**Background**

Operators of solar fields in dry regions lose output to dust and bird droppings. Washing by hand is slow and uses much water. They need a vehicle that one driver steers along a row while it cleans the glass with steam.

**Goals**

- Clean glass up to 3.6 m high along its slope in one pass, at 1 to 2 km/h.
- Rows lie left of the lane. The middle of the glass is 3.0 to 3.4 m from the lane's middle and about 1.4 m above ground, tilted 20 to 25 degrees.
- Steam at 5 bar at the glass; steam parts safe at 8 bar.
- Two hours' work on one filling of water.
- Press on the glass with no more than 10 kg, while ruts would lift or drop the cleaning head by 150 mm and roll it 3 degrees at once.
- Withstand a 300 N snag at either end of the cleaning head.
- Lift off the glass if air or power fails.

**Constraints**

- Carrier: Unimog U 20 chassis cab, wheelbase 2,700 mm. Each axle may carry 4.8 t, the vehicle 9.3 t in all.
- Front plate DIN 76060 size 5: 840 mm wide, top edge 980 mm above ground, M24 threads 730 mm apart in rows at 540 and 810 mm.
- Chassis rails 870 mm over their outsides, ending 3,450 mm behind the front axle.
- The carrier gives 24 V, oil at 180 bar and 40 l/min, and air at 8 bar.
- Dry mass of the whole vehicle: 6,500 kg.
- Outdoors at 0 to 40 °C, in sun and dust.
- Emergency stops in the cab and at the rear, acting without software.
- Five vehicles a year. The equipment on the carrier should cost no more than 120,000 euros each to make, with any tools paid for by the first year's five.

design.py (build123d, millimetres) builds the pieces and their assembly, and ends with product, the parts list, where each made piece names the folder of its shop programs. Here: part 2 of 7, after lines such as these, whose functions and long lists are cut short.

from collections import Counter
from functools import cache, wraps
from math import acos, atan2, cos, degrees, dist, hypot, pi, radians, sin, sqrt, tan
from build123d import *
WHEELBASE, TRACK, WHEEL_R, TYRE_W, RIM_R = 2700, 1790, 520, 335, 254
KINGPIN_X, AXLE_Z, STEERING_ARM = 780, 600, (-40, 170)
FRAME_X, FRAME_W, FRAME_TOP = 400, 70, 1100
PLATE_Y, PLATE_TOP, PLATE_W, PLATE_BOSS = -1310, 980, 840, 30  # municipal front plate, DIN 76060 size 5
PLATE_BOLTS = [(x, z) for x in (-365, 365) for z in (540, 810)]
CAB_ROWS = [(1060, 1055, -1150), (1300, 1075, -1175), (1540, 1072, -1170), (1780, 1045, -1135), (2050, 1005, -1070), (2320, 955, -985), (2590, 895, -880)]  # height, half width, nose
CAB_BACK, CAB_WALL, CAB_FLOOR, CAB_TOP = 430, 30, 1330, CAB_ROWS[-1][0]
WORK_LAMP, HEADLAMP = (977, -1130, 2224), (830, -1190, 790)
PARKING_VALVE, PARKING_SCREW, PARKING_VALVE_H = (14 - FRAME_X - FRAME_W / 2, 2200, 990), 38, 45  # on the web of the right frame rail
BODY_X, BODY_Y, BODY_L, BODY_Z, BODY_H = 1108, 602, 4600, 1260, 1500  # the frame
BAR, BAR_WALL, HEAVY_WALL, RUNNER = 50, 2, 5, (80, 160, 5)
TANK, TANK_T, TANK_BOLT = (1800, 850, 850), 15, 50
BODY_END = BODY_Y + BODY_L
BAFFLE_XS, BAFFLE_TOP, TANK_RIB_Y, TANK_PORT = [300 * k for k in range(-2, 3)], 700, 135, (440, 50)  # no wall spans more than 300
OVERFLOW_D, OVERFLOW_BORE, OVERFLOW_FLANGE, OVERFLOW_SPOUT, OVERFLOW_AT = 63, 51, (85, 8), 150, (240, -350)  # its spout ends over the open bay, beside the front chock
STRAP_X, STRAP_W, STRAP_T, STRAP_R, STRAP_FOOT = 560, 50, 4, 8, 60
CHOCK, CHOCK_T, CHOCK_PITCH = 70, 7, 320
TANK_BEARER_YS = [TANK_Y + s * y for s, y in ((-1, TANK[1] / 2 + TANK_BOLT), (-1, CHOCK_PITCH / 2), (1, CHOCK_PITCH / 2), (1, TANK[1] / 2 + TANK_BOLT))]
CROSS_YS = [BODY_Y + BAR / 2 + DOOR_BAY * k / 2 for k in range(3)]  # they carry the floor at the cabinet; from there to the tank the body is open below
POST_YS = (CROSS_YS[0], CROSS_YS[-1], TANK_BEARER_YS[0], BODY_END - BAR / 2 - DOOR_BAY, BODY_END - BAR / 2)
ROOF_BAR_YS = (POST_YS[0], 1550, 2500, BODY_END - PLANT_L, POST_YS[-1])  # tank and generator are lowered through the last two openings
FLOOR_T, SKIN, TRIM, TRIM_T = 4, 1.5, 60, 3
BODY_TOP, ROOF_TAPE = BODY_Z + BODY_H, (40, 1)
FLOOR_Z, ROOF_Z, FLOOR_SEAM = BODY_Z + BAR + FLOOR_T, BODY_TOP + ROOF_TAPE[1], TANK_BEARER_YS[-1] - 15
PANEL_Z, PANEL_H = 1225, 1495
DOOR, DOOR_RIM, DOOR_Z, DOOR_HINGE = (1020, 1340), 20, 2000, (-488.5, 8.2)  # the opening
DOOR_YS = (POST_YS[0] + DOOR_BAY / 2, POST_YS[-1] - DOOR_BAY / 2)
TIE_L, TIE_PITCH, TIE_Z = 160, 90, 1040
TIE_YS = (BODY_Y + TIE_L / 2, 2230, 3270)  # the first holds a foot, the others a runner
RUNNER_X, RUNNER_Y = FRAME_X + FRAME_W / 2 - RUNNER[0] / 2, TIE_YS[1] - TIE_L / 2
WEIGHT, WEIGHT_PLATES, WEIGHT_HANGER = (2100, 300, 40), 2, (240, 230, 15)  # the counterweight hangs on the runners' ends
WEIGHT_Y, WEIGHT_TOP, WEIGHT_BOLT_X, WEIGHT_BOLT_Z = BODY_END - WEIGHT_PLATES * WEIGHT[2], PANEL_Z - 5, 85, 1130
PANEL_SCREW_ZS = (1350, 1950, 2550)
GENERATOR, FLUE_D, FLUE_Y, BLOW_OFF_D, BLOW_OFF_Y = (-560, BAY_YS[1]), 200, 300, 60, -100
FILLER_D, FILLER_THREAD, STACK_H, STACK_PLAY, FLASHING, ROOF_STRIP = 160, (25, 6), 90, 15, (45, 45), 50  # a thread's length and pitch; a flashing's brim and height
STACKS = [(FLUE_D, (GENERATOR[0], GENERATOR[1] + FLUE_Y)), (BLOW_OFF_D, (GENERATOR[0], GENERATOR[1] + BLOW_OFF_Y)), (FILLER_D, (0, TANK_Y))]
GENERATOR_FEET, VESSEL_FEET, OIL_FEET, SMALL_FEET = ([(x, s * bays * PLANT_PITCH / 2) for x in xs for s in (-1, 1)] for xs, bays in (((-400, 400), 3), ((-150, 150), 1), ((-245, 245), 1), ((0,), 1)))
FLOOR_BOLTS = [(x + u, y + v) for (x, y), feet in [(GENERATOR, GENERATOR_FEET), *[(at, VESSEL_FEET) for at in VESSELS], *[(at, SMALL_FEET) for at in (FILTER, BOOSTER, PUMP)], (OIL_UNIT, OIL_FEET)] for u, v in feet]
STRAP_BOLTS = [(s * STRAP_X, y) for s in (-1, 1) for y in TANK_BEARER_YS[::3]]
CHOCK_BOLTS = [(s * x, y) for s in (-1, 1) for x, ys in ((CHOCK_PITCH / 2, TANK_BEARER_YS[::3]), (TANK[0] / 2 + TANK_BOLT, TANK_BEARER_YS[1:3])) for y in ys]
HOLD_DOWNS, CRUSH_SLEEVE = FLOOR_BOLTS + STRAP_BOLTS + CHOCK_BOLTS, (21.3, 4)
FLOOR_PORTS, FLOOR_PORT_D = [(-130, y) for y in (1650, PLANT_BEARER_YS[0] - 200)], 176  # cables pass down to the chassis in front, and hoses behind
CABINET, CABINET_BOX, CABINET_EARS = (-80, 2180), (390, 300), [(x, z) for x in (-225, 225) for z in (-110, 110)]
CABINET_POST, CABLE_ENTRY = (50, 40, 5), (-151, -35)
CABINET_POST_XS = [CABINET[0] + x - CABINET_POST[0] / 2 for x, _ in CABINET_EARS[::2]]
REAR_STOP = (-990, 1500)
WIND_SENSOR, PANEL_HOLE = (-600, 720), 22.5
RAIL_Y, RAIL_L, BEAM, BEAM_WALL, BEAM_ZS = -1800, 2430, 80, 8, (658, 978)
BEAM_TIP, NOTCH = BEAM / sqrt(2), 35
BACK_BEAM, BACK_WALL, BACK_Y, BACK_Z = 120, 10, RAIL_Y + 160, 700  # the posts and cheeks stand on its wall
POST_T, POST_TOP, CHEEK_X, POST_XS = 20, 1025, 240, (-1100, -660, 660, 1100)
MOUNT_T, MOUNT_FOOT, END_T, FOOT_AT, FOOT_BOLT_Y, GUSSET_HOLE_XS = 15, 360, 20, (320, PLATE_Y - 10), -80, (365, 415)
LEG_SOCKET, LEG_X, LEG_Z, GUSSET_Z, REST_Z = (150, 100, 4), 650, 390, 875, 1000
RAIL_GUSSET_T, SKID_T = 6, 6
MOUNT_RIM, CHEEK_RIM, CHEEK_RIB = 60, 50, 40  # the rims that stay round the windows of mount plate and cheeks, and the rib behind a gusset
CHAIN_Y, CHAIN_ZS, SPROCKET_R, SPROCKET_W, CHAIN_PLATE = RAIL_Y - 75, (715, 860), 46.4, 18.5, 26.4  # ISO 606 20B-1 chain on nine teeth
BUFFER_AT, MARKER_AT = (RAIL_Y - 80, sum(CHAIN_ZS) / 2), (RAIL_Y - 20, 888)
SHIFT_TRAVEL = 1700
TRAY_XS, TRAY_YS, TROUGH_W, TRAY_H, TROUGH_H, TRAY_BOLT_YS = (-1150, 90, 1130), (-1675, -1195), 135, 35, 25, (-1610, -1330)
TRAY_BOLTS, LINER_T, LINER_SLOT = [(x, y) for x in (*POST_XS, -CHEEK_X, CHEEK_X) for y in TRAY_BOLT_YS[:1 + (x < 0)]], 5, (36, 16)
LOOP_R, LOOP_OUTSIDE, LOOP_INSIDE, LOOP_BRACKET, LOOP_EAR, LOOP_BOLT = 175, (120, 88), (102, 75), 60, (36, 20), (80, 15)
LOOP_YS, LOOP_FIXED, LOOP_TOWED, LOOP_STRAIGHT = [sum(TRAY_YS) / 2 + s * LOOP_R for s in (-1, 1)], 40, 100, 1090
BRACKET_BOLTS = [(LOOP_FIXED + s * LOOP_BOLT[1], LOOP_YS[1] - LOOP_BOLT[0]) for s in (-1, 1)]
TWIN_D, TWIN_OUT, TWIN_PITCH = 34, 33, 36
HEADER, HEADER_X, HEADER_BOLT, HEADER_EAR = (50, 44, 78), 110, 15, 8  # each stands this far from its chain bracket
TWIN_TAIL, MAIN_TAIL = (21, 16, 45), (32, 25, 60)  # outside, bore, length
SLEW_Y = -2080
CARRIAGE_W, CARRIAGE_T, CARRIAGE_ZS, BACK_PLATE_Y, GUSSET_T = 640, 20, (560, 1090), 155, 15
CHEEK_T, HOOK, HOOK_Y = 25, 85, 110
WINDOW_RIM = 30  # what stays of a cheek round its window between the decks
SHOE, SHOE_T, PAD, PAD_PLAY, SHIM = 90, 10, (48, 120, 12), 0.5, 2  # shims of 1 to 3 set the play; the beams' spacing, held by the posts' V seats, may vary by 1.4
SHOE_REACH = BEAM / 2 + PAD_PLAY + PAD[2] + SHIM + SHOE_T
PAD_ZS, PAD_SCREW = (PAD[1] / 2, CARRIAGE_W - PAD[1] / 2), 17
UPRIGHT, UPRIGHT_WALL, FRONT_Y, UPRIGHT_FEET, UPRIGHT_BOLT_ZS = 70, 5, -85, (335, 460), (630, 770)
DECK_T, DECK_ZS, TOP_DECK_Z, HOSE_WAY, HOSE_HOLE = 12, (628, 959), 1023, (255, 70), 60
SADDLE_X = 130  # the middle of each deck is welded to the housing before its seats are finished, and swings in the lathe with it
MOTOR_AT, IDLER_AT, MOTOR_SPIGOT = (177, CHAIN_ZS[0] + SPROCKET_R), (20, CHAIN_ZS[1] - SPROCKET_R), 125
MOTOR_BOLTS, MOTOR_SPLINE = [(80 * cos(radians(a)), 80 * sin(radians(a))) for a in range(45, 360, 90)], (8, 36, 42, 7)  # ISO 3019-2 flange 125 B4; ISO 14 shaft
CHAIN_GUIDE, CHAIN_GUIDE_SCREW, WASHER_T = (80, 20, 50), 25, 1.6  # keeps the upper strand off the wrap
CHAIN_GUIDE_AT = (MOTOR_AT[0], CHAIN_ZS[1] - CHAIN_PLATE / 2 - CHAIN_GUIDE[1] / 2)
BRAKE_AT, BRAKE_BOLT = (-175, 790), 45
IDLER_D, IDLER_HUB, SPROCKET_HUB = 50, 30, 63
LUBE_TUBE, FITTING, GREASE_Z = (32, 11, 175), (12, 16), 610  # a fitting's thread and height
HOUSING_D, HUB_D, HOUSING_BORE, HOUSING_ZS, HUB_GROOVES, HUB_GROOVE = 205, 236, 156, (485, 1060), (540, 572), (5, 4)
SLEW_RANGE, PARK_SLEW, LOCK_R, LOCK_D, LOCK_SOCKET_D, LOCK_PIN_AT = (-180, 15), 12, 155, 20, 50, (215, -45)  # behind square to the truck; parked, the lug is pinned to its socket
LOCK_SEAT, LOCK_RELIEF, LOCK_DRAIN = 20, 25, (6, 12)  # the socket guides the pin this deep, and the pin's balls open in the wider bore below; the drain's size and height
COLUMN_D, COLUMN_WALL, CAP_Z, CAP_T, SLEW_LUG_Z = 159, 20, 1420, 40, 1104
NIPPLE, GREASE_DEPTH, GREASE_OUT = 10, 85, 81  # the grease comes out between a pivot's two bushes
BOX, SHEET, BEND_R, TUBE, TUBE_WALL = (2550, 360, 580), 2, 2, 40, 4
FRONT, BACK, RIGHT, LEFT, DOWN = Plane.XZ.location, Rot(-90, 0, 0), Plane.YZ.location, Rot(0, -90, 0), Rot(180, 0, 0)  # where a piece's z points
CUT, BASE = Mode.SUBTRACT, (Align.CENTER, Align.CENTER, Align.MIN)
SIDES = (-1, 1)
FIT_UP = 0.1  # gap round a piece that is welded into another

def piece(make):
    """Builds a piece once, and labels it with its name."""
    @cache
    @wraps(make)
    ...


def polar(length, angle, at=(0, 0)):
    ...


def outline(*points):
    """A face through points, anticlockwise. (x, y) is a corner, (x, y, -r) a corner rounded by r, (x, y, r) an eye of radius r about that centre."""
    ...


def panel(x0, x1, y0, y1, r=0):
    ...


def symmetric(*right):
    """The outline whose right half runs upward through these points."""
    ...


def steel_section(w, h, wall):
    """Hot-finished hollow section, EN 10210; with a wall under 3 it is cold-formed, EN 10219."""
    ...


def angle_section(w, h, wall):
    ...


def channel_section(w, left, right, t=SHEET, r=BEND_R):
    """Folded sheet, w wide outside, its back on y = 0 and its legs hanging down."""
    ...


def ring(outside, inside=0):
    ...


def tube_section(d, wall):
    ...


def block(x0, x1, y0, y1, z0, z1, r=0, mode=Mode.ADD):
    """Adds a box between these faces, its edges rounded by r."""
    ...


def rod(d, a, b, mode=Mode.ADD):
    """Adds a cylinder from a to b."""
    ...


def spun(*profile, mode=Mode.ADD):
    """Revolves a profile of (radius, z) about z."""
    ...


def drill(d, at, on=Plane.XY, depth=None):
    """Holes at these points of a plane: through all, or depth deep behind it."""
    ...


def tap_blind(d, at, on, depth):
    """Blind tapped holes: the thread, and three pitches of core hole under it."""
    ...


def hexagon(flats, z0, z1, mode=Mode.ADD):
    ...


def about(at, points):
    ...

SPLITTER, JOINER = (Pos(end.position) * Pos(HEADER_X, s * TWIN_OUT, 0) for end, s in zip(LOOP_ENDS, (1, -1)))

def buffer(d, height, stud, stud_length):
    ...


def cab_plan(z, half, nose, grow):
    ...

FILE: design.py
@piece
def make_bumper():
    z, half, nose = CAB_ROWS[0]
    with BuildPart() as part:
        extrude(cab_plan(z, half - 10, nose - 30, 0), 380, dir=(0, 0, -1))
        block(-1200, 1200, -680, 600, 600, 1100, mode=CUT)
        block(-FRAME_X - FRAME_W / 2, FRAME_X + FRAME_W / 2, -1100, 0, 600, 1100, mode=CUT)
        block(-FRAME_X - FRAME_W / 2, FRAME_X + FRAME_W / 2, -1300, 0, 600, PLATE_TOP + 60, mode=CUT)
        block(460, 660, -1300, 0, 975, 1100, mode=CUT)  # the hoses pass
        for s in SIDES:
            block(s * (HEADLAMP[0] - 95), s * (HEADLAMP[0] + 95), -1300, HEADLAMP[1] + 150, HEADLAMP[2] - 65, HEADLAMP[2] + 65, mode=CUT)
    return part.part


@piece
def make_headlamp():
    with BuildPart() as part:
        block(-95, 95, 50, 150, -65, 65)
        with Locations((-45, 30, 0), (45, 30, 0)):
            Sphere(46, mode=CUT)
    return part.part


@piece
def make_chassis():
    out = FRAME_X + FRAME_W / 2
    with BuildPart() as part:
        for s in SIDES:
            block(s * (out - FRAME_W), s * out, -1000, 3450, 880, FRAME_TOP)
            block(s * (out - FRAME_W), s * (out - 14), -900, 3450, 894, FRAME_TOP - 14, mode=CUT)
            block(s * (out - FRAME_W), s * out, PLATE_Y + 20, -880, 860, 960)
            for y in (-850, 250):
                block(s * (out - FRAME_W), s * out, y - 50, y + 50, FRAME_TOP, CAB_FLOOR - 30)
            block(s * out, s * 1020, 1250, 1950, 620, 1060, 40 if s > 0 else 15)  # fuel tank; batteries and air receivers
            block(s * (out - 5), s * 600, 1300, 1900, 900, 1000)
            with BuildSketch(Plane.YZ.offset(s * TRACK / 2)):
                with Locations((WHEELBASE, WHEEL_R)):
                    Circle(625)
                    Circle(615, mode=CUT)
                add(panel(0, 4000, -200, 620), mode=CUT)
            extrude(amount=190, both=True)
            rod(40, (s * (out - 5), WHEELBASE + 455, 960), (s * 1000, WHEELBASE + 455, 960))
        for y in (900, 2000, 3400):
            rod(110, (5 - out, y, 990), (out - 5, y, 990))
        block(-PLATE_W / 2, PLATE_W / 2, PLATE_Y, PLATE_Y + 20, 480, PLATE_TOP)
        for x, z in PLATE_BOLTS:
            rod(50, (x, PLATE_Y, z), (x, PLATE_Y + PLATE_BOSS, z))
        drill(24, PLATE_BOLTS, Plane.XZ.offset(-PLATE_Y), PLATE_BOSS)
        for s in SIDES:
            drill(12, [(s * (y + k * TIE_PITCH / 2), TIE_Z) for y in TIE_YS for k in SIDES], Plane((s * out, 0, 0), (0, s, 0), (s, 0, 0)), 14)
        drill(8, [(s * PARKING_SCREW, 0) for s in SIDES], Plane(Pos(*PARKING_VALVE) * RIGHT), 14)
    return part.part


@piece
def make_engine():
    """Diesel, radiator, gearbox and transfer case on their bearers, with the propeller shafts."""
    with BuildPart() as part:
        block(-300, 300, -650, 450, 800, 1280, 50)
        block(-340, 340, -880, -760, 760, 1280, 15)
        rod(380, (0, -800, 1020), (0, -600, 1020))
        rod(420, (0, 400, 860), (0, 830, 860))
        block(-220, 220, 780, 1500, 560, 920, 50)
        for y in (-400, 600):
            block(-FRAME_X - FRAME_W / 2 + 14, FRAME_X + FRAME_W / 2 - 14, y - 40, y + 40, 920, 1000)
        rod(90, (0, 800, 650), (0, 190, 650))
        rod(90, (0, 1480, 650), (0, WHEELBASE - 190, 650))
    return part.part


def axle_beam(half):
    """Portal axle with its differential and coil springs."""
    rod(130, (-half, 0, AXLE_Z), (half, 0, AXLE_Z))
    block(-170, 170, -190, 190, 450, 780, 70)
    for s in SIDES:
        rod(110, (s * 380, 0, AXLE_Z), (s * 380, 0, 880))
        for z in range(690, 870, 40):
            rod(150, (s * 380, 0, z), (s * 380, 0, z + 18))


@piece
def make_front_axle():
    with BuildPart() as part:
        axle_beam(KINGPIN_X)
        for s in SIDES:
            rod(90, (s * KINGPIN_X, 0, 460), (s * KINGPIN_X, 0, 666))
            rod(45, (s * KINGPIN_X, 0, 420), (s * KINGPIN_X, 0, 700))
    return part.part


@piece
def make_rear_axle():
    with BuildPart() as part:
        axle_beam(KINGPIN_X)
        for s in SIDES:
            rod(340, (s * (KINGPIN_X - 10), 0, WHEEL_R), (s * (TRACK / 2 - 0.2), 0, WHEEL_R))
            rod(119.8, (s * KINGPIN_X, 0, WHEEL_R), (s * (TRACK / 2 + 90), 0, WHEEL_R))
    return part.part


@piece
def make_steering_hub():
    reach = TRACK / 2 - KINGPIN_X
    with BuildPart() as part:
        rod(380, (70, 0, WHEEL_R), (reach - 0.2, 0, WHEEL_R))
        rod(119.8, (70, 0, WHEEL_R), (reach + 90, 0, WHEEL_R))
        extrude(Plane.XY.offset(666.2) * outline((0, 0, 45), (80, -45), (80, 45)), 30)
        extrude(Plane.XY.offset(424.8) * outline((STEERING_ARM[0], -STEERING_ARM[1], 25), (80, -100), (80, 100), (*STEERING_ARM, 25)), 35)
        drill(45.2, [(0, 0)], Plane.XY.offset(AXLE_Z))
        drill(24.2, [STEERING_ARM, (STEERING_ARM[0], -STEERING_ARM[1])], Plane.XY.offset(AXLE_Z))
    return part.part


@piece
def make_track_rod():
    half = KINGPIN_X + STEERING_ARM[0]
    with BuildPart() as part:
        rod(32, (-half, 0, 405), (half, 0, 405))
        for s in SIDES:
            rod(44, (s * half, 0, 386), (s * half, 0, 424.6))
            rod(24, (s * half, 0, 420), (s * half, 0, 465))
            rod(36, (s * half, 0, 460), (s * half, 0, 472))
    return part.part


@piece
def make_wheel_rim():
    """20 inch rim with its hub and eight nuts on a 275 circle; z points outward."""
    with BuildPart() as part:
        spun((60, 0), (190, 0), (RIM_R - 10, 50), (RIM_R - 10, -150), (RIM_R + 20, -150), (RIM_R + 20, -140), (RIM_R, -140), (RIM_R, 140), (RIM_R + 20, 140), (RIM_R + 20, 150),
             (RIM_R - 10, 150), (RIM_R - 10, 66), (186, 14), (100, 14), (92, 110, -15), (0, 110), (0, 90.2), (60, 90.2))
        with PolarLocations(137.5, 8):
            hexagon(30, 14, 42)
        with PolarLocations(212, 8, 22.5):
            Hole(17)
    return part.part


@piece
def make_tyre():
    half = TYRE_W / 2
    with BuildPart() as part:
        spun((RIM_R, -140), (RIM_R + 22, -140), (390, -half - 4, -160), (WHEEL_R, 18 - half, -35), (WHEEL_R, half - 18, -35), (390, half + 4, -160), (RIM_R + 22, 140), (RIM_R, 140))
        for s in SIDES:
            with PolarLocations(WHEEL_R, 20, 4.5 * s), Locations(Pos(0, 0, s * 105) * Rot(20 * s, 0, 0)):
                Box(46, 52, 170, mode=CUT)
    return part.part


@piece
def make_console():
    """Joystick, display and stop button by the driver's right hand."""
    with BuildPart() as part:
        block(-110, 110, -160, 160, 0, 8)
        block(-90, 90, -110, 110, 4, 430, 20)
        block(-110, 110, -130, -95, 400, 600, 10)
        rod(40, (30, 20, 420), (30, 20, 570))
        rod(44, (-45, 60, 420), (-45, 60, 465))
    return part.part


@piece
def make_parking_valve():
    """Holds the truck's spring brakes off while its coil is live, and vents them through a throttle when it is not."""
    with BuildPart() as part:
        block(-50, 50, -30, 30, 0, PARKING_VALVE_H, 3)
        rod(40, (0, 0, 10), (0, 0, PARKING_VALVE_H + 65))
        drill(9, [(s * PARKING_SCREW, 0) for s in SIDES])
    return part.part


# ---------------------------------------------------------------- rear body
@piece
def make_runner():
    with BuildPart() as part:
        extrude(steel_section(*RUNNER), WEIGHT_Y - WEIGHT_HANGER[2] - RUNNER_Y)
    return part.part


@piece
def make_body_foot():
    """Carries the front wall on the chassis."""
    with BuildPart() as part:
        extrude(steel_section(*RUNNER), TIE_L)
    return part.part


@piece
def make_weight_hanger():
    """Welded over a runner's end."""
    w, h, t = WEIGHT_HANGER
    with BuildPart() as part:
        extrude(panel(-w / 2, w / 2, BODY_Z - h, BODY_Z, 5), t)
        drill(22, [(s * WEIGHT_BOLT_X, WEIGHT_BOLT_Z) for s in SIDES])
    return part.part


@piece
def make_tail_weight():
    """Takes the boom's overhang off the front axle, with the tank full or empty."""
    w, h, t = WEIGHT
    with BuildPart() as part:
        extrude(panel(-w / 2, w / 2, WEIGHT_TOP - h, WEIGHT_TOP, 30), t)
        drill(22, [(s * RUNNER_X + k * WEIGHT_BOLT_X, WEIGHT_BOLT_Z) for s in SIDES for k in SIDES])
    return part.part


@piece
def make_tie_plate():
    with BuildPart() as part:
        extrude(panel(-TIE_L / 2, TIE_L / 2, -35, 140, 10), 8)
        drill(13.5, [(s * TIE_PITCH / 2, 0) for s in SIDES])
    return part.part


@piece
def make_long_bar():
    with BuildPart() as part:
        extrude(steel_section(BAR, BAR, BAR_WALL), BODY_L)
    return part.part


@piece
def make_cross_bar():
    with BuildPart() as part:
        extrude(steel_section(BAR, BAR, BAR_WALL), 2 * (BODY_X - BAR))
    return part.part


def bearer(bolts):
    """A cross bar through which the plant is bolted; all of a kind are drilled alike."""
    with BuildPart() as part:
        extrude(steel_section(BAR, BAR, HEAVY_WALL), 2 * (BODY_X - BAR))
        drill(CRUSH_SLEEVE[0] + 2 * FIT_UP, [(0, x + BODY_X - BAR) for x in {x for x, _ in bolts}], Plane.XZ)
    return part.part


@piece
def make_plant_bearer():
    return bearer(FLOOR_BOLTS)


@piece
def make_tank_bearer():
    return bearer(STRAP_BOLTS + CHOCK_BOLTS)


@piece
def make_crush_sleeve():
    """Lets a bolt be tightened through a bearer; its seams are veed out, welded and dressed flush."""
    with BuildPart() as part:
        extrude(tube_section(*CRUSH_SLEEVE), BAR)
    return part.part


@piece
def make_body_post():
    with BuildPart() as part:
        extrude(steel_section(BAR, BAR, BAR_WALL), BODY_H - 2 * BAR)
    return part.part


@piece
def make_rear_post():
    """Takes the screws of the service panel."""
    with BuildPart() as part:
        extrude(steel_section(BAR, BAR, HEAVY_WALL), BODY_H - 2 * BAR)
        drill(5, [(0, z - BODY_Z - BAR) for z in PANEL_SCREW_ZS], Plane.XZ.offset(BAR / 2), HEAVY_WALL)
    return part.part


@piece
def make_cabinet_post():
    """Backs the front wall where the cabinet hangs."""
    with BuildPart() as part:
        extrude(angle_section(*CABINET_POST), BODY_H - 2 * BAR)
        drill(9, [(CABINET_POST[0] / 2, z - BODY_Z - BAR) for _, z in about(CABINET, CABINET_EARS[:2])], Plane.XZ)
    return part.part


def floor(y0, y1):
    with BuildPart() as part:
        extrude(panel(BAR + 8 - BODY_X, BODY_X - BAR - 8, y0, y1, 5), FLOOR_T)
        if bolts := [at for at in FLOOR_BOLTS + STRAP_BOLTS + CHOCK_BOLTS if y0 < at[1] < y1]:
            drill(13.5, bolts)
        if ports := [at for at in FLOOR_PORTS if y0 < at[1] < y1]:
            drill(FLOOR_PORT_D, ports)
        if y0 == BODY_Y:
            for x in CABINET_POST_XS:
                block(x - 8, x + CABINET_POST[0] + 8, y0, y0 + CABINET_POST[1] + 8, 0, FLOOR_T, mode=CUT)
    return part.part


def grommet(bore, hole, sheet, lip):
    """z = 0 is the sheet's upper face."""
    r, out = hole / 2, hole / 2 + lip
    with BuildPart() as part:
        spun((bore / 2, -sheet - lip), (r, -sheet - lip), (r + lip / 2, -sheet), (r, -sheet), (r, 0), (out, 0), (out, lip), (bore / 2, lip))
    return part.part


@piece
def make_floor_grommet():
    return grommet(FLOOR_PORT_D - 12, FLOOR_PORT_D, FLOOR_T, 4)


@piece
def make_front_floor():
    return floor(BODY_Y, CROSS_YS[-1] + BAR / 2)


@piece
def make_middle_floor():
    return floor(TANK_BEARER_YS[0] - BAR / 2, FLOOR_SEAM - 0.5)


@piece
def make_rear_floor():
    return floor(FLOOR_SEAM + 0.5, BODY_END)


def side_sheet(y0, y1, door_y):
    with BuildPart() as part:
        extrude(panel(y0, y1, PANEL_Z, PANEL_Z + PANEL_H), SKIN)
        with BuildSketch(), Locations((door_y, DOOR_Z)):
            RectangleRounded(*DOOR, 30)
        extrude(amount=SKIN, mode=CUT)
    return part.part


@piece
def make_side_panel():
    return side_sheet(BODY_Y, POST_YS[2] - 0.5, DOOR_YS[0])


@piece
def make_tail_panel():
    return side_sheet(POST_YS[2] + 0.5, BODY_END, DOOR_YS[1])


def door_outline(grow):
    w, h = (side / 2 + grow for side in DOOR)
    return panel(-w, w, -h, h, 30 + grow)


def door_hinges(side, y0, y1):
    x, z = DOOR_HINGE
    for s in SIDES:
        rod(10, (x, s * y0, z), (x, s * y1, z))
        block(x, x + side * 28, s * y0, s * y1, 3.2, 6)
        block(x + side * 8, x + side * 28, s * y0, s * y1, 0, 6)


@piece
def make_door_frame():
    """z = 0 is the panel's outer face."""
    with BuildPart() as part:
        extrude(door_outline(DOOR_RIM), 3)
        extrude(door_outline(-0.5), -30)
        extrude(door_outline(-DOOR_RIM), 30, both=True, mode=CUT)
        door_hinges(-1, 400, 460)
    return part.part


@piece
def make_door_leaf():
    """Its louvres, high and low, let in the burner's air."""
    with BuildPart() as part:
        extrude(Plane.XY.offset(3) * door_outline(-DOOR_RIM - 3), -25)
        with BuildSketch(Plane.XY.offset(3)), Locations(*[(x, s * (420 + 35 * k)) for x in (-200, 200) for s in SIDES for k in range(5)]):
            SlotOverall(320, 14)
        extrude(amount=-25, mode=CUT)
        block(360, 450, -55, 55, -10, 3, mode=CUT)
        block(375, 440, -40, 40, -12, 2, 3)  # paddle latch
        door_hinges(1, 460.2, 520)
    return part.part


@piece
def make_front_panel():
    with BuildPart() as part:
        extrude(panel(-BODY_X, BODY_X, PANEL_Z, PANEL_Z + PANEL_H), SKIN)
        drill(9, about(CABINET, CABINET_EARS))
        with Locations(CABINET):
            Box(CABINET_BOX[0] + 4, CABINET_BOX[1] + 4, 4 * SKIN, mode=CUT)
    return part.part


@piece
def make_service_panel():
    with BuildPart() as part:
        extrude(panel(-BODY_X, BODY_X, PANEL_Z, PANEL_Z + PANEL_H), SKIN)
        drill(5.5, [(s * (BODY_X - BAR / 2), z) for s in SIDES for z in PANEL_SCREW_ZS])
        drill(PANEL_HOLE, [REAR_STOP])
    return part.part


@piece
def make_roof_tape():
    """Laid along the roof's bars; it lets the sheets grow in the sun."""
    (width, t), x = ROOF_TAPE, BODY_X - BAR / 2
    with BuildPart() as part:
        extrude(panel(-x - width / 2, x + width / 2, ROOF_BAR_YS[0] - width / 2, ROOF_BAR_YS[-1] + width / 2), t)
        for y0, y1 in zip(ROOF_BAR_YS, ROOF_BAR_YS[1:]):
            extrude(panel(width / 2 - x, x - width / 2, y0 + width / 2, y1 - width / 2), t, mode=CUT)
    return part.part


def roof(y0, y1):
    with BuildPart() as part:
        extrude(panel(-BODY_X, BODY_X, y0, y1), SKIN)
        for d, at in (*[(d + 2 * STACK_PLAY, at) for d, at in STACKS], (PANEL_HOLE, WIND_SENSOR)):
            if y0 < at[1] < y1:
                drill(d, [at])
    return part.part


@piece
def make_front_roof():
    return roof(BODY_Y, ROOF_BAR_YS[1] - 0.5)


@piece
def make_bay_roof():
    return roof(ROOF_BAR_YS[1] + 0.5, ROOF_BAR_YS[2] - 0.5)


@piece
def make_middle_roof():
    return roof(ROOF_BAR_YS[2] + 0.5, ROOF_BAR_YS[3] - 0.5)


@piece
def make_rear_roof():
    return roof(ROOF_BAR_YS[3] + 0.5, BODY_END)


@piece
def make_roof_strip():
    """Bonded over a seam of the roof, from trim to trim."""
    half = BODY_X + SKIN + TRIM_T - TRIM - 0.5
    with BuildPart() as part:
        extrude(panel(-half, half, -ROOF_STRIP / 2, ROOF_STRIP / 2), SKIN)
    return part.part


def flashing(d):
    """Its brim is bonded to the roof, and its collar is stretched over the pipe."""
    grip, hole, (brim, height) = d / 2 - 0.3, d / 2 + STACK_PLAY, FLASHING
    with BuildPart() as part:
        spun((hole, 0), (hole + brim, 0), (hole + brim, 3), (hole + 3, 3), (grip + 3, height - 10), (grip + 3, height), (grip, height), (grip, height - 11))
    return part.part


@piece
def make_flue_flashing():
    return flashing(FLUE_D)


@piece
def make_vent_flashing():
    return flashing(BLOW_OFF_D)


@piece
def make_neck_flashing():
    return flashing(FILLER_D)

@piece
def make_flue_cowl():
    """z = 0 is the flue's rim."""
    r = FLUE_D / 2
    with BuildPart() as part:
        spun((r, -35), (r + 2, -35), (r + 2, 6), (r - 2, 6), (r - 2, 0), (r, 0))
        spun((0, 88), (r + 60, 50), (r + 60, 52), (0, 90))
        for angle in (0, 120, 240):
            rod(4, (*polar(r + 1, angle), 3), (*polar(r + 1, angle), 65))
    return part.part


@piece
def make_vent_bend():
    """Turns the blow-off pipe's mouth out of the rain; z = 0 is the pipe's rim."""
    with BuildPart() as part:
        extrude(ring(BLOW_OFF_D + 4, BLOW_OFF_D), -30)
        revolve(ring(BLOW_OFF_D + 4, BLOW_OFF_D - 6), Axis((BLOW_OFF_D, 0, 0), (0, 1, 0)), 110)
    return part.part


def trim(length):
    with BuildPart() as part:
        extrude(angle_section(TRIM, TRIM, TRIM_T), length)
    return part.part


@piece
def make_side_trim():
    return trim(BODY_L + 2 * (SKIN + TRIM_T - TRIM))


@piece
def make_end_trim():
    return trim(2 * (BODY_X + SKIN + TRIM_T))


@piece
def make_corner_trim():
    return trim(ROOF_Z + SKIN + TRIM_T - TRIM - PANEL_Z)


@piece
def make_tank_floor():
    with BuildPart() as part:
        extrude(panel(-TANK[0] / 2, TANK[0] / 2, -TANK[1] / 2, TANK[1] / 2), TANK_T)
    return part.part


@piece
def make_tank_wall():
    with BuildPart() as part:
        extrude(panel(-TANK[0] / 2, TANK[0] / 2, TANK_T, TANK[2] - TANK_T), TANK_T)
        drill(32 + 2 * FIT_UP, [TANK_PORT])
    return part.part


@piece
def make_tank_end():
    with BuildPart() as part:
        extrude(panel(TANK_T - TANK[1] / 2, TANK[1] / 2 - TANK_T, TANK_T, TANK[2] - TANK_T), TANK_T)
    return part.part


@piece
def make_tank_baffle():
    with BuildPart() as part:
        extrude(panel(TANK_T - TANK[1] / 2, TANK[1] / 2 - TANK_T, TANK_T, BAFFLE_TOP), TANK_T)
        drill(120, [(-275, 95), (0, 95), (275, 95), (0, 400)])
    return part.part


@piece
def make_tank_rib():
    """Ties an end to the nearest baffle."""
    x0, x1 = BAFFLE_XS[-1] + TANK_T / 2, TANK[0] / 2 - TANK_T
    with BuildPart() as part:
        extrude(panel(x0, x1, TANK_T, BAFFLE_TOP), TANK_T)
        drill(120, [((x0 + x1) / 2, 95)])
    return part.part


@piece
def make_tank_valve():
    """The rear one floods the pump; the front one fills and drains, by a hose that comes up through the open bay."""
    with BuildPart() as part:
        spun((11, -TANK_T), (16, -TANK_T), (16, 0), (28, 0), (28, 8), (16, 8), (16, 85), (23, 85), (23, 120), (14, 120), (14, 140), (11, 140))
        block(-20, 20, 21, 32, 96, 110, 3)
    return part.part


@piece
def make_tank_top():
    with BuildPart() as part:
        add(make_tank_floor())
        drill(FILLER_D + 2 * FIT_UP, [(0, 0)])
        drill(OVERFLOW_D + 2 * FIT_UP, [OVERFLOW_AT])
    return part.part


@piece
def make_tank_overflow():
    """Keeps the filling hose's pressure off the tank; z = 0 is the tank's top."""
    pipe, (flange_d, flange_t) = ring(OVERFLOW_D, OVERFLOW_BORE), OVERFLOW_FLANGE
    with BuildPart() as part:
        extrude(pipe, -TANK_T)
        extrude(ring(flange_d, OVERFLOW_BORE), flange_t)
        revolve(Pos(0, 0, flange_t) * pipe, Axis((0, -OVERFLOW_D, flange_t), (1, 0, 0)), 90)
        extrude(Plane.XZ.offset(OVERFLOW_D) * Pos(0, flange_t + OVERFLOW_D) * pipe, OVERFLOW_SPOUT)
    return part.part


FILLER_TOP = ROOF_Z + STACK_H - FLOOR_Z - TANK[2]


@piece
def make_filler_neck():
    r = FILLER_D / 2
    with BuildPart() as part:
        spun((r - 8, -TANK_T), (r, -TANK_T), (r, 0), (r + 15, 0), (r + 15, 10), (r, 10), (r, FILLER_TOP), (r - 8, FILLER_TOP))
    return part.part


@piece
def make_filler_cap():
    r, skirt = FILLER_D / 2, FILLER_THREAD[0]
    with BuildPart() as part:
        spun((0, 0), (r, 0), (r, -skirt), (r + 12, -skirt), (r + 12, 10, -8), (0, 10))
    return part.part


@piece
def make_tank_strap():
    """Flat bar over the tank, with a foot at each end."""
    half, top, t, r = TANK[1] / 2 + STRAP_R, TANK[2], STRAP_T, STRAP_R
    foot = half + t + STRAP_FOOT
    with BuildPart() as part:
        extrude(outline((-foot, 0), (-half, 0, -r - t), (-half, top, -r), (half, top, -r), (half, 0, -r - t), (foot, 0), (foot, t), (half + t, t, -r), (half + t, top + t, -r - t),
                        (-half - t, top + t, -r - t), (-half - t, t, -r), (-foot, t)), STRAP_W / 2, both=True)
        drill(13.5, [(s * (TANK[1] / 2 + TANK_BOLT), 0) for s in SIDES], Plane.XZ)
    return part.part


@piece
def make_tank_chock():
    with BuildPart() as part:
        extrude(angle_section(CHOCK, CHOCK, CHOCK_T), CHOCK_PITCH / 2 + 30, both=True)
        drill(13.5, [(TANK_BOLT, s * CHOCK_PITCH / 2) for s in SIDES], Plane.XZ)
    return part.part


@piece
def make_steam_generator():
    """Its burner and its controls lie behind the right rear door."""
    rim = ROOF_Z + STACK_H - FLOOR_Z
    with BuildPart() as part:
        for _, y in GENERATOR_FEET[:2]:
            block(-430, 430, y - 40, y + 40, 0, 8)
            block(-220, 220, y - 30, y + 30, 4, 250)
        rod(720, (0, -520, 470), (0, 520, 470))
        rod(300, (0, -500, 470), (0, -760, 470))
        block(-260, 60, -780, -560, 150, 420, 30)
        rod(FLUE_D, (0, FLUE_Y, 700), (0, FLUE_Y, rim))
        rod(FLUE_D - 4, (0, FLUE_Y, 900), (0, FLUE_Y, rim), CUT)
        block(-440, -300, -170, 180, 480, 800, 10)
        rod(40, (150, -400, 700), (150, -400, 880))
        rod(30, (300, 380, 330), (400, 380, 330))
        rod(90, (0, BLOW_OFF_Y, 800), (0, BLOW_OFF_Y, 980))  # the safety valve blows off over the roof, and its outlet is drained
        rod(BLOW_OFF_D, (0, BLOW_OFF_Y, 900), (0, BLOW_OFF_Y, rim))
        rod(BLOW_OFF_D - 6, (0, BLOW_OFF_Y, 980), (0, BLOW_OFF_Y, rim), CUT)
        drill(13.5, GENERATOR_FEET)
    return part.part


@piece
def make_resin_vessel():
    with BuildPart() as part:
        block(-175, 175, -175, 175, 0, 8)
        spun((0, 4), (150, 4), (150, 1150, -120), (45, 1150), (45, 1240), (0, 1240))
        for s in SIDES:
            rod(30, (0, s * 25, 1200), (-90, s * 25, 1200))
        drill(13.5, VESSEL_FEET)
    return part.part


@piece
def make_water_filter():
    with BuildPart() as part:
        block(-50, 50, -175, 175, 0, 8)
        spun((0, 4), (65, 4), (65, 560), (85, 560), (85, 640, -15), (0, 640))
        for s in SIDES:
            rod(30, (0, s * 45, 600), (-120, s * 45, 600))
        drill(13.5, SMALL_FEET)
    return part.part


@piece
def make_booster_pump():
    """Its head looks toward the tank."""
    with BuildPart() as part:
        block(-40, 40, -175, 175, 0, 8)
        rod(90, (0, -115, 50), (0, 50, 50))
        block(-48, 48, 40, 110, 4, 105, 10)
        drill(13.5, SMALL_FEET)
    return part.part


@piece
def make_feed_pump():
    with BuildPart() as part:
        block(-90, 90, -175, 175, 0, 8)
        block(-60, 60, -70, 70, 4, 80)
        rod(160, (-170, 0, 130), (90, 0, 130))
        block(80, 200, -90, 90, 20, 190, 12)
        drill(13.5, SMALL_FEET)
    return part.part


@piece
def make_oil_unit():
    with BuildPart() as part:
        block(-270, 270, -175, 175, 0, 8)
        block(-200, 200, -250, 250, 4, 520, 20)
        rod(110, (-100, -120, 500), (-100, -120, 680))
        rod(70, (110, -170, 500), (110, -170, 590))
        drill(13.5, OIL_FEET)
    return part.part


@piece
def make_control_cabinet():
    """Let into the front wall: its back stands out behind the cab, and its door opens into the body."""
    (w, h), (entry_y, entry_z) = (side / 2 for side in CABINET_BOX), CABLE_ENTRY
    with BuildPart() as part:
        block(-w - 50, w + 50, -h - 15, h + 15, 0, 3)
        block(-w, w, -h, h, -60, 120)
        block(5 - w, w - 5, 5 - h, h - 5, 110, 138, 6)
        block(5 - w, w - 5, 5 - h, h - 5, -78, -50, 6)
        rod(24, (-160, 0, -70), (-160, 0, -86))
        rod(50, (0, 0, entry_z), (0, entry_y, entry_z))  # sealed entry that grips the cables
        drill(9, CABINET_EARS)
    return part.part


@piece
def make_stop_button():
    with BuildPart() as part:
        spun((0, -45), (11, -45), (11, 0), (16, 0), (16, 18), (20, 18), (20, 34, -8), (0, 34))
    return part.part


def panel_nut():
    with BuildPart() as part:
        hexagon(30, 0, 8)
        Hole(11)
    return part.part


@piece
def make_stop_button_nut():
    return panel_nut()


@piece
def make_wind_sensor():
    """Cups and vane on one stem, which turn inside the unit"""
    with BuildPart() as part:
        spun((0, -25), (11, -25), (11, 0), (22, 0), (22, 50, -8), (6, 50), (6, 125), (0, 125))
        for angle in (0, 120, 240):
            rod(5, (0, 0, 115), (*polar(45, angle), 115))
            with Locations((*polar(50, angle), 115)):
                Sphere(13)
        rod(6, (-50, 0, 70), (70, 0, 70))
        block(60, 105, -1, 1, 55, 85)
    return part.part


@piece
def make_wind_sensor_nut():
    return panel_nut()


# ---------------------------------------------------------------- mount and rail
@piece
def make_rail_beam():
    with BuildPart() as part:
        extrude(steel_section(BEAM, BEAM, BEAM_WALL), RAIL_L)
        drill(6, [(0, 120)], Plane.XZ.offset(BEAM / 2), BEAM_WALL)  # vent
    return part.part


@piece
def make_beam_plug():
    half = BEAM / 2 - BEAM_WALL - FIT_UP
    with BuildPart() as part:
        extrude(panel(-half, half, -half, half, 5), POST_T)
        drill(16, [(0, 0)])
    return part.part


@piece
def make_back_beam():
    with BuildPart() as part:
        extrude(steel_section(BACK_BEAM, BACK_BEAM, BACK_WALL), POST_XS[-1] - POST_XS[0] + POST_T + 30)
    return part.part


def rail_nose():
    """The front of a post or cheek, from the ledge of the boom rest round both V seats to the back beam."""
    low, high, front, top = BEAM_ZS[0] + BEAM_TIP, BEAM_ZS[1] - BEAM_TIP, BACK_Y - BACK_BEAM / 2, BACK_Z + BACK_BEAM / 2
    return [(front + POST_T, POST_TOP), (front + POST_T, REST_Z), (front, REST_Z), (front, high + NOTCH, -10), (RAIL_Y + NOTCH, high + NOTCH), (RAIL_Y, high), (RAIL_Y - NOTCH, high + NOTCH),
            (RAIL_Y - NOTCH, low - NOTCH), (RAIL_Y, low), (RAIL_Y + NOTCH, low - NOTCH), (front, low - NOTCH), (front, top), (front + BACK_BEAM, top)]


def tray_holes():
    tap_blind(8, [(y, -POST_T / 2) for y in TRAY_BOLT_YS], Plane((0, POST_TOP, 0), (1, 0, 0), (0, 1, 0)), 16)


@piece
def make_rail_post():
    with BuildPart() as part:
        extrude(outline(*rail_nose(), (BACK_Y + BACK_BEAM / 2, POST_TOP - 55, -30), (TRAY_YS[1] - 60, POST_TOP - 25, -8), (TRAY_YS[1] - 60, POST_TOP, -5)), POST_T)
        tray_holes()
    return part.part


@piece
def make_rail_cheek():
    """Carries the rail from the mount plate, and hooks over the truck's front plate."""
    rear, face, behind = BACK_Y + BACK_BEAM / 2, PLATE_Y - MOUNT_T, PLATE_Y + 21
    under, over = (GUSSET_Z + s * CHEEK_RIB / 2 for s in SIDES)
    with BuildPart() as part:
        extrude(outline(*rail_nose(), (rear, BACK_Z - 55), (face, 480), (face, PLATE_TOP), (behind, PLATE_TOP), (behind, PLATE_TOP - 25), (behind + 8, PLATE_TOP - 40), (behind + 30, PLATE_TOP - 40, -8),
                        (behind + 30, POST_TOP, -30)), POST_T)
        extrude(outline((rear + CHEEK_RIM, 675, -25), (face - CHEEK_RIM, 575, -25), (face - CHEEK_RIM, under, -25), (rear + CHEEK_RIM, under, -25)), POST_T, mode=CUT)
        extrude(panel(BACK_Y, face - CHEEK_RIM, over, POST_TOP - CHEEK_RIM, 25), POST_T, mode=CUT)
        tray_holes()
    return part.part


@piece
def make_mount_plate():  # fits the DIN 76060 front plate
    with BuildPart() as part:
        extrude(panel(-PLATE_W / 2, PLATE_W / 2, MOUNT_FOOT, PLATE_TOP, 10), MOUNT_T)
        extrude(panel(POST_T * 1.5 - CHEEK_X, CHEEK_X - POST_T * 1.5, MOUNT_FOOT + MOUNT_RIM, PLATE_TOP - MOUNT_RIM, 40), MOUNT_T, mode=CUT)
        drill(26, PLATE_BOLTS)
    return part.part


@piece
def make_mount_foot():
    with BuildPart() as part:
        extrude(panel(-100, 100, -150, 10, 15), MOUNT_T)
        drill(16, [(0, FOOT_BOLT_Y)])  # its bolt levels the rail when it stands off the truck
    return part.part


@piece
def make_rail_gusset():
    inner, outer = CHEEK_X + POST_T / 2, POST_XS[2] - POST_T / 2
    with BuildPart() as part:
        extrude(outline((inner, BACK_Y - 45), ((inner + outer) / 2, BACK_Y - 90, -400), (outer, BACK_Y - 45), (outer, BACK_Y + 50), (PLATE_W / 2 - 20, PLATE_Y - MOUNT_T), (inner, PLATE_Y - MOUNT_T)), RAIL_GUSSET_T)
        drill(14, [(x, BACK_Y - 30) for x in GUSSET_HOLE_XS])
    return part.part


@piece
def make_rail_shield():
    with BuildPart() as part:
        extrude(panel(POST_XS[0] + POST_T / 2, POST_XS[1] - 110, BACK_Z + BACK_BEAM / 2, 960), 6)
    return part.part


@piece
def make_boom_rest():
    """The wrist lies on it for travel, with the head off at its flange and the carriage at the other end.
    The boom first sets the box's bottom rails on two trestles, between which the hood hangs free on its locks."""
    x0, x1 = POST_XS[2] - POST_T / 2, POST_XS[3] + POST_T / 2
    with BuildPart() as part:
        extrude(outline((x0, 0), (x1, 0), (x1, 22), (1020, 22, -10), (1000, 50, -10), (870, 50, -10), (850, 64, -10), (790, 64, -10), (790, 22, -10), (x0, 22)), POST_T)
    return part.part


@piece
def make_leg_socket():
    """Takes a parking leg when the rail is off the truck."""
    with BuildPart() as part:
        extrude(steel_section(*LEG_SOCKET), BACK_Z - BACK_BEAM / 2 - LEG_Z)
        drill(12, [(-50, 50), (50, 50)], Plane.XZ)
    return part.part


@piece
def make_leg_skid():
    with BuildPart() as part:
        extrude(outline((-190, 60, -15), (-190, -60, -15), (-50, -230, -25), (85, -60, -15), (85, 60, -10)), SKID_T)
        extrude(panel(-55, 55, -30, 30, 8), SKID_T, mode=CUT)
    return part.part


@piece
def make_end_plate():
    with BuildPart() as part:
        extrude(panel(RAIL_Y - 108, RAIL_Y + 55, BEAM_ZS[0] - 53, BEAM_ZS[1] + 53, 20), END_T)
        drill(17.5, [(RAIL_Y, z) for z in BEAM_ZS])
        drill(22, [(CHAIN_Y, z) for z in CHAIN_ZS])
        drill(10, [BUFFER_AT])
        drill(9, [MARKER_AT])
    return part.part


@piece
def make_shift_buffer():
    return buffer(50, (RAIL_L - CARRIAGE_W - SHIFT_TRAVEL) / 2, 10, 14)


@piece
def make_marker_lamp():
    with BuildPart() as part:
        block(-22, 22, -22, 22, 0, 75, 6)
        drill(8, [(0, 0)], Plane.XY.offset(16), 16)
    return part.part


@piece
def make_chain_anchor():
    """Tensioning bolt with the chain's end link; z runs along the chain."""
    with BuildPart() as part:
        rod(20, (0, 0, -55), (0, 0, 55))
        block(-9.5, 9.5, -14, 14, 50, 102)
        rod(10, (-21, 0, 88), (21, 0, 88))
    return part.part


@piece
def make_hose_tray():
    """Its two lips guide the energy chain."""
    start, mid = TRAY_XS[0], sum(TRAY_YS) / 2
    with BuildPart() as part:
        extrude(channel_section(TRAY_YS[1] - TRAY_YS[0], TRAY_H, TRAY_H), TRAY_XS[1] - start - 1)
        drill(9, [(mid - y, x - start) for x, y in TRAY_BOLTS + BRACKET_BOLTS if x < TRAY_XS[1]], Plane.XZ)
    return part.part


@piece
def make_hose_trough():
    """Carries the chain's towed run beyond the tray; its lips stay under the parked wrist."""
    with BuildPart() as part:
        extrude(channel_section(TROUGH_W, TROUGH_H, TROUGH_H), TRAY_XS[2] - TRAY_XS[1])
        drill(9, [(TRAY_YS[0] + TROUGH_W / 2 - y, x - TRAY_XS[1]) for x, y in TRAY_BOLTS if x > TRAY_XS[1]], Plane.XZ)
    return part.part


@piece
def make_tray_liner():
    """The chain glides on it, over the bolts' heads. It is held under the fixed bracket, and its slots let it grow in the sun."""
    (x0, step, x1), edge = TRAY_XS, SHEET + BEND_R + 1
    front, middle, rear = TRAY_YS[0] + edge, TRAY_YS[0] + TROUGH_W - edge, TRAY_YS[1] - edge
    with BuildPart() as part:
        with BuildSketch():
            add(outline((x0, front), (x1, front), (x1, middle), (step - edge, middle, -5), (step - edge, rear), (x0, rear)))
            with Locations(*TRAY_BOLTS):
                SlotOverall(*LINER_SLOT, mode=CUT)
        extrude(amount=LINER_T)
        drill(9, BRACKET_BOLTS)
    return part.part


@piece
def make_chain_bracket():
    """End link of the energy chain, which runs along x; the hoses are tied to it."""
    (w, h), (ear, t), half = LOOP_OUTSIDE, LOOP_EAR, LOOP_BRACKET / 2
    with BuildPart() as part:
        with BuildSketch(Plane.YZ):
            add(outline((-w / 2 - ear, -h / 2), (w / 2, -h / 2, -4), (w / 2, h / 2, -4), (-w / 2, h / 2, -4), (-w / 2, t - h / 2), (-w / 2 - ear, t - h / 2, -4)))
            RectangleRounded(*LOOP_INSIDE, 3, mode=CUT)
        extrude(amount=half, both=True)
        drill(9, [(s * LOOP_BOLT[1], -LOOP_BOLT[0]) for s in SIDES])
    return part.part


@piece
def make_header_tab():
    """Reaches back from the left cheek, and carries the steam splitter."""
    (x, y, _), (length, width, _), cheek = SPLITTER.position, HEADER, CHEEK_X - POST_T / 2
    with BuildPart() as part:
        extrude(outline((x - length / 2 - 5, y + width / 2, -8), (x - length / 2 - 5, y - width / 2, -8), (cheek - 30, y - 130), (cheek, y - 130), (cheek, y - 65), (x + length / 2 + 5, y + width / 2, -8)), DECK_T)
        drill(9, [(x + s * HEADER_BOLT, y) for s in SIDES])
    return part.part


def steam_header(outlet, foot):
    """A block with its gallery, two DN16 tails toward the chain, and the DN25 tail that ends at outlet."""
    (length, width, height), (twin, twin_bore, twin_l), (main, main_bore, _) = HEADER, TWIN_TAIL, MAIN_TAIL
    block(-length / 2, length / 2, -width / 2, width / 2, foot, height / 2, 3)
    rod(main, (0, 0, 0), outlet)
    for z in (-TWIN_PITCH / 2, TWIN_PITCH / 2):
        rod(twin, (0, 0, z), (-length / 2 - twin_l, 0, z))
        rod(twin_bore, (0, 0, z), (-length / 2 - twin_l, 0, z), CUT)
    rod(main_bore + 3, (0, 0, 10 - height / 2), (0, 0, height / 2 - 10), CUT)
    rod(main_bore, (0, 0, 0), outlet, CUT)


SPLITTER_INLET, JOINER_OUTLET = (HEADER[0] / 2 + MAIN_TAIL[2], 0, 0), (0, 0, HEADER[2] / 2 + MAIN_TAIL[2])
SPLITTER_FOOT, JOINER_FOOT = POST_TOP - SPLITTER.position.Z, CARRIAGE_ZS[1] + DECK_T - JOINER.position.Z
SPLITTER_BOLTS, JOINER_BOLTS = ([(s * HEADER_BOLT, y) for s in SIDES] for y in (0, TWIN_OUT - LOOP_BOLT[0]))


@piece
def make_steam_splitter():
    with BuildPart() as part:
        steam_header(SPLITTER_INLET, SPLITTER_FOOT)
        drill(8, SPLITTER_BOLTS, Plane(Pos(0, 0, SPLITTER_FOOT) * DOWN), 16)
    return part.part


@piece
def make_steam_joiner():
    """Hangs by its ear on the tow arm; the DN25 hose leaves it upward."""
    length, width, height = HEADER
    with BuildPart() as part:
        steam_header(JOINER_OUTLET, -height / 2)
        block(-length / 2, length / 2, JOINER_BOLTS[0][1] - 15, 3 - width / 2, JOINER_FOOT, JOINER_FOOT + HEADER_EAR)
        drill(9, JOINER_BOLTS)
    return part.part


# ---------------------------------------------------------------- carriage
@piece
def make_carriage_cheek():
    """Hooks round both beams and holds the shoes in V seats; the buffer meets the tongue between the chain's two slots."""
    y, (low, high) = RAIL_Y - SLEW_Y, BEAM_ZS
    apex, leg, face = SHOE_REACH * sqrt(2), SHOE / sqrt(2), BACK_PLATE_Y + CARRIAGE_T
    under, over, hook, foot, crown = low - apex + leg, high + apex - leg, y + 90, low - apex - HOOK, high + apex + HOOK
    slots = [p for z, first, last in zip(CHAIN_ZS, (0, 12), (12, 0)) for p in ((y - leg + first, z - 22, -5), (face, z - 22, -10), (face, z + 22, -10), (y - leg + last, z + 22, -5))]
    with BuildPart() as part:
        extrude(outline((FRONT_Y + UPRIGHT, CARRIAGE_ZS[0]), (BACK_PLATE_Y, foot, -80), (hook, foot, -50), (hook, under, -5), (y + leg, under), (y, low - apex), (y - leg, under),
                        *slots, (y - leg, over), (y, high + apex), (y + leg, over), (hook, over, -5),
                        (hook, crown, -50), (BACK_PLATE_Y, crown, -50), (HOOK_Y, TOP_DECK_Z + DECK_T), (HOOK_Y, TOP_DECK_Z), (FRONT_Y + UPRIGHT, TOP_DECK_Z)), CHEEK_T)
        extrude(panel(FRONT_Y + UPRIGHT + WINDOW_RIM, BACK_PLATE_Y - WINDOW_RIM, DECK_ZS[0] + DECK_T + WINDOW_RIM, DECK_ZS[1] - WINDOW_RIM, 25), CHEEK_T, mode=CUT)
    return part.part


@piece
def make_carriage_back():
    half = CARRIAGE_W / 2 - CHEEK_T
    with BuildPart() as part:
        extrude(panel(-half, half, *CARRIAGE_ZS), CARRIAGE_T)
        drill(MOTOR_SPIGOT + 0.5, [MOTOR_AT])
        drill(12, about(MOTOR_AT, MOTOR_BOLTS))
        drill(IDLER_D + 2 * FIT_UP, [IDLER_AT])
        drill(8, about(BRAKE_AT, [(s * BRAKE_BOLT, 0) for s in SIDES]) + about(CHAIN_GUIDE_AT, [(s * CHAIN_GUIDE_SCREW, 0) for s in SIDES]))
    return part.part


@piece
def make_chain_guide():
    with BuildPart() as part:
        Box(*CHAIN_GUIDE, align=BASE)
        drill(9, [(s * CHAIN_GUIDE_SCREW, 0) for s in SIDES])
    return part.part


@piece
def make_tow_arm():
    """Pulls the end of the energy chain and the steam joiner along."""
    middle = LOOP_YS[0] - SLEW_Y
    tip, side = middle - LOOP_OUTSIDE[0] / 2 - 2, HEADER_X + HEADER[0] / 2 + 5
    with BuildPart() as part:
        extrude(outline((-60, BACK_PLATE_Y), (60, BACK_PLATE_Y), (60, tip - 90, -30), (side, tip - 40, -8), (side, tip, -8), (-LOOP_BRACKET / 2, tip, -8)), DECK_T)
        drill(8, [(s * LOOP_BOLT[1], middle - LOOP_BOLT[0]) for s in SIDES] + about((HEADER_X, middle - TWIN_OUT), JOINER_BOLTS))
    return part.part


@piece
def make_shoe():
    with BuildPart() as part:
        extrude(angle_section(SHOE, SHOE, SHOE_T), CARRIAGE_W)
        holes = [(SHOE_REACH, z + s * PAD_SCREW) for z in PAD_ZS for s in SIDES]
        for leg in (Plane.XZ, Plane.YZ):
            drill(9, holes, leg)
            drill(NIPPLE, [(SHOE_REACH, z) for z in PAD_ZS], leg)
    return part.part


@piece
def make_slide_pad():
    with BuildPart() as part:
        Box(*PAD, align=BASE)
        drill(9, [(0, s * PAD_SCREW) for s in SIDES])
        drill(6, [(0, 0)])  # grease way
    return part.part


@piece
def make_pad_shim():
    with BuildPart() as part:
        Box(PAD[0], PAD[1], SHIM, align=BASE)
        drill(9, [(0, k * PAD_SCREW) for k in (-1, 0, 1)])
    return part.part


@piece
def make_pad_insert():
    with BuildPart() as part:
        extrude(ring(9, 8), -8)
    return part.part


def upright(foot):
    with BuildPart() as part:
        extrude(steel_section(UPRIGHT, UPRIGHT, UPRIGHT_WALL), TOP_DECK_Z - foot)
        drill(8, [(0, z - foot) for z in UPRIGHT_BOLT_ZS], Plane.XZ.offset(UPRIGHT / 2), UPRIGHT_WALL)  # for a warning board; their bolts close them meanwhile
    return part.part


@piece
def make_long_upright():
    return upright(UPRIGHT_FEET[0])


@piece
def make_short_upright():
    return upright(UPRIGHT_FEET[1])


@piece
def make_carriage_foot():
    x, y = -CARRIAGE_W / 2, FRONT_Y + UPRIGHT
    with BuildPart() as part:
        extrude(outline((x - 5, FRONT_Y - 8, -8), (x + UPRIGHT + 8, FRONT_Y - 8, -8), (x + UPRIGHT + 8, y + 8, -8), (x + 155, y + 8, -8), (x + 155, y + 80, -8), (x - 5, y + 80, -8)), DECK_T)
        drill(20, [(x + UPRIGHT / 2, FRONT_Y + UPRIGHT / 2)])
    return part.part


def housing_opening():
    drill(HOUSING_D + 2 * FIT_UP, [(0, 0)])
    block(-70, 70, FRONT_Y, -70, 0, DECK_T, mode=CUT)


@piece
def make_deck_saddle():
    with BuildPart() as part:
        extrude(panel(-SADDLE_X, SADDLE_X, FRONT_Y, BACK_PLATE_Y), DECK_T)
        housing_opening()
    return part.part


@piece
def make_deck():
    inner, outer = CARRIAGE_W / 2 - UPRIGHT, CARRIAGE_W / 2 - CHEEK_T
    with BuildPart() as part:
        extrude(outline((SADDLE_X, FRONT_Y), (inner, FRONT_Y), (inner, FRONT_Y + UPRIGHT), (outer, FRONT_Y + UPRIGHT), (outer, BACK_PLATE_Y), (SADDLE_X, BACK_PLATE_Y)), DECK_T)
        drill(HOSE_HOLE, [HOSE_WAY])
    return part.part


@piece
def make_top_deck():
    with BuildPart() as part:
        extrude(symmetric((CARRIAGE_W / 2, FRONT_Y, -8), (CARRIAGE_W / 2, HOOK_Y), (CARRIAGE_W / 2 - CHEEK_T, HOOK_Y), (CARRIAGE_W / 2 - CHEEK_T, BACK_PLATE_Y)), DECK_T)
        housing_opening()
        drill(HOSE_HOLE, [(s * HOSE_WAY[0], HOSE_WAY[1]) for s in SIDES])
        drill(LOCK_D + 1, [LOCK_PIN_AT])
        drill(LOCK_SOCKET_D + 2 * FIT_UP, [polar(LOCK_R, PARK_SLEW)])
    return part.part


@piece
def make_deck_grommet():
    return grommet(50, HOSE_HOLE, DECK_T, 3)


@piece
def make_lock_socket():
    """Stands on the upper deck and passes the top deck, so that both hold it when the slew is driven against the pin."""
    length, (drain, drain_z) = SLEW_LUG_Z - DECK_ZS[1] - DECK_T - 3, LOCK_DRAIN
    with BuildPart() as part:
        extrude(ring(LOCK_SOCKET_D, LOCK_D + 1), length)
        drill(LOCK_RELIEF, [(0, 0)], Plane(DOWN), length - LOCK_SEAT)
        drill(drain, [(0, drain_z)], Plane.YZ.offset(LOCK_SOCKET_D / 2), LOCK_SOCKET_D / 2)
    return part.part


@piece
def make_lock_pin():
    """At work it is kept in the top deck."""
    with BuildPart() as part:
        spun((0, -50), (LOCK_D / 2 - 2, -50), (LOCK_D / 2, -46), (LOCK_D / 2, 0), (14, 0), (14, 6), (9, 10), (9, 22), (17, 27), (17, 36, -4), (0, 36))
    return part.part


@piece
def make_fascia():
    with BuildPart() as part:
        extrude(panel(72, CARRIAGE_W / 2 - UPRIGHT, DECK_ZS[1] + DECK_T, TOP_DECK_Z), 10)
    return part.part


@piece
def make_housing_gusset():
    with BuildPart() as part:
        extrude(outline((0, 0), (62, 0), (62, 10), (22, 50, -100), (10, 115), (0, 115)), GUSSET_T)
    return part.part


@piece
def make_lubricator_tube():
    with BuildPart() as part:
        extrude(tube_section(*LUBE_TUBE[:2]), LUBE_TUBE[2])
        tap_blind(16, [(0, 0)], Plane(DOWN), 18)
        tap_blind(FITTING[0], [(0, 0)], Plane.XY.offset(LUBE_TUBE[2]), 15)
    return part.part


@piece
def make_lubricator():
    with BuildPart() as part:
        spun((0, -14), (8, -14), (8, 0), (12, 0), (12, 18), (15.5, 24), (15.5, 100, -5), (0, 100))
    return part.part
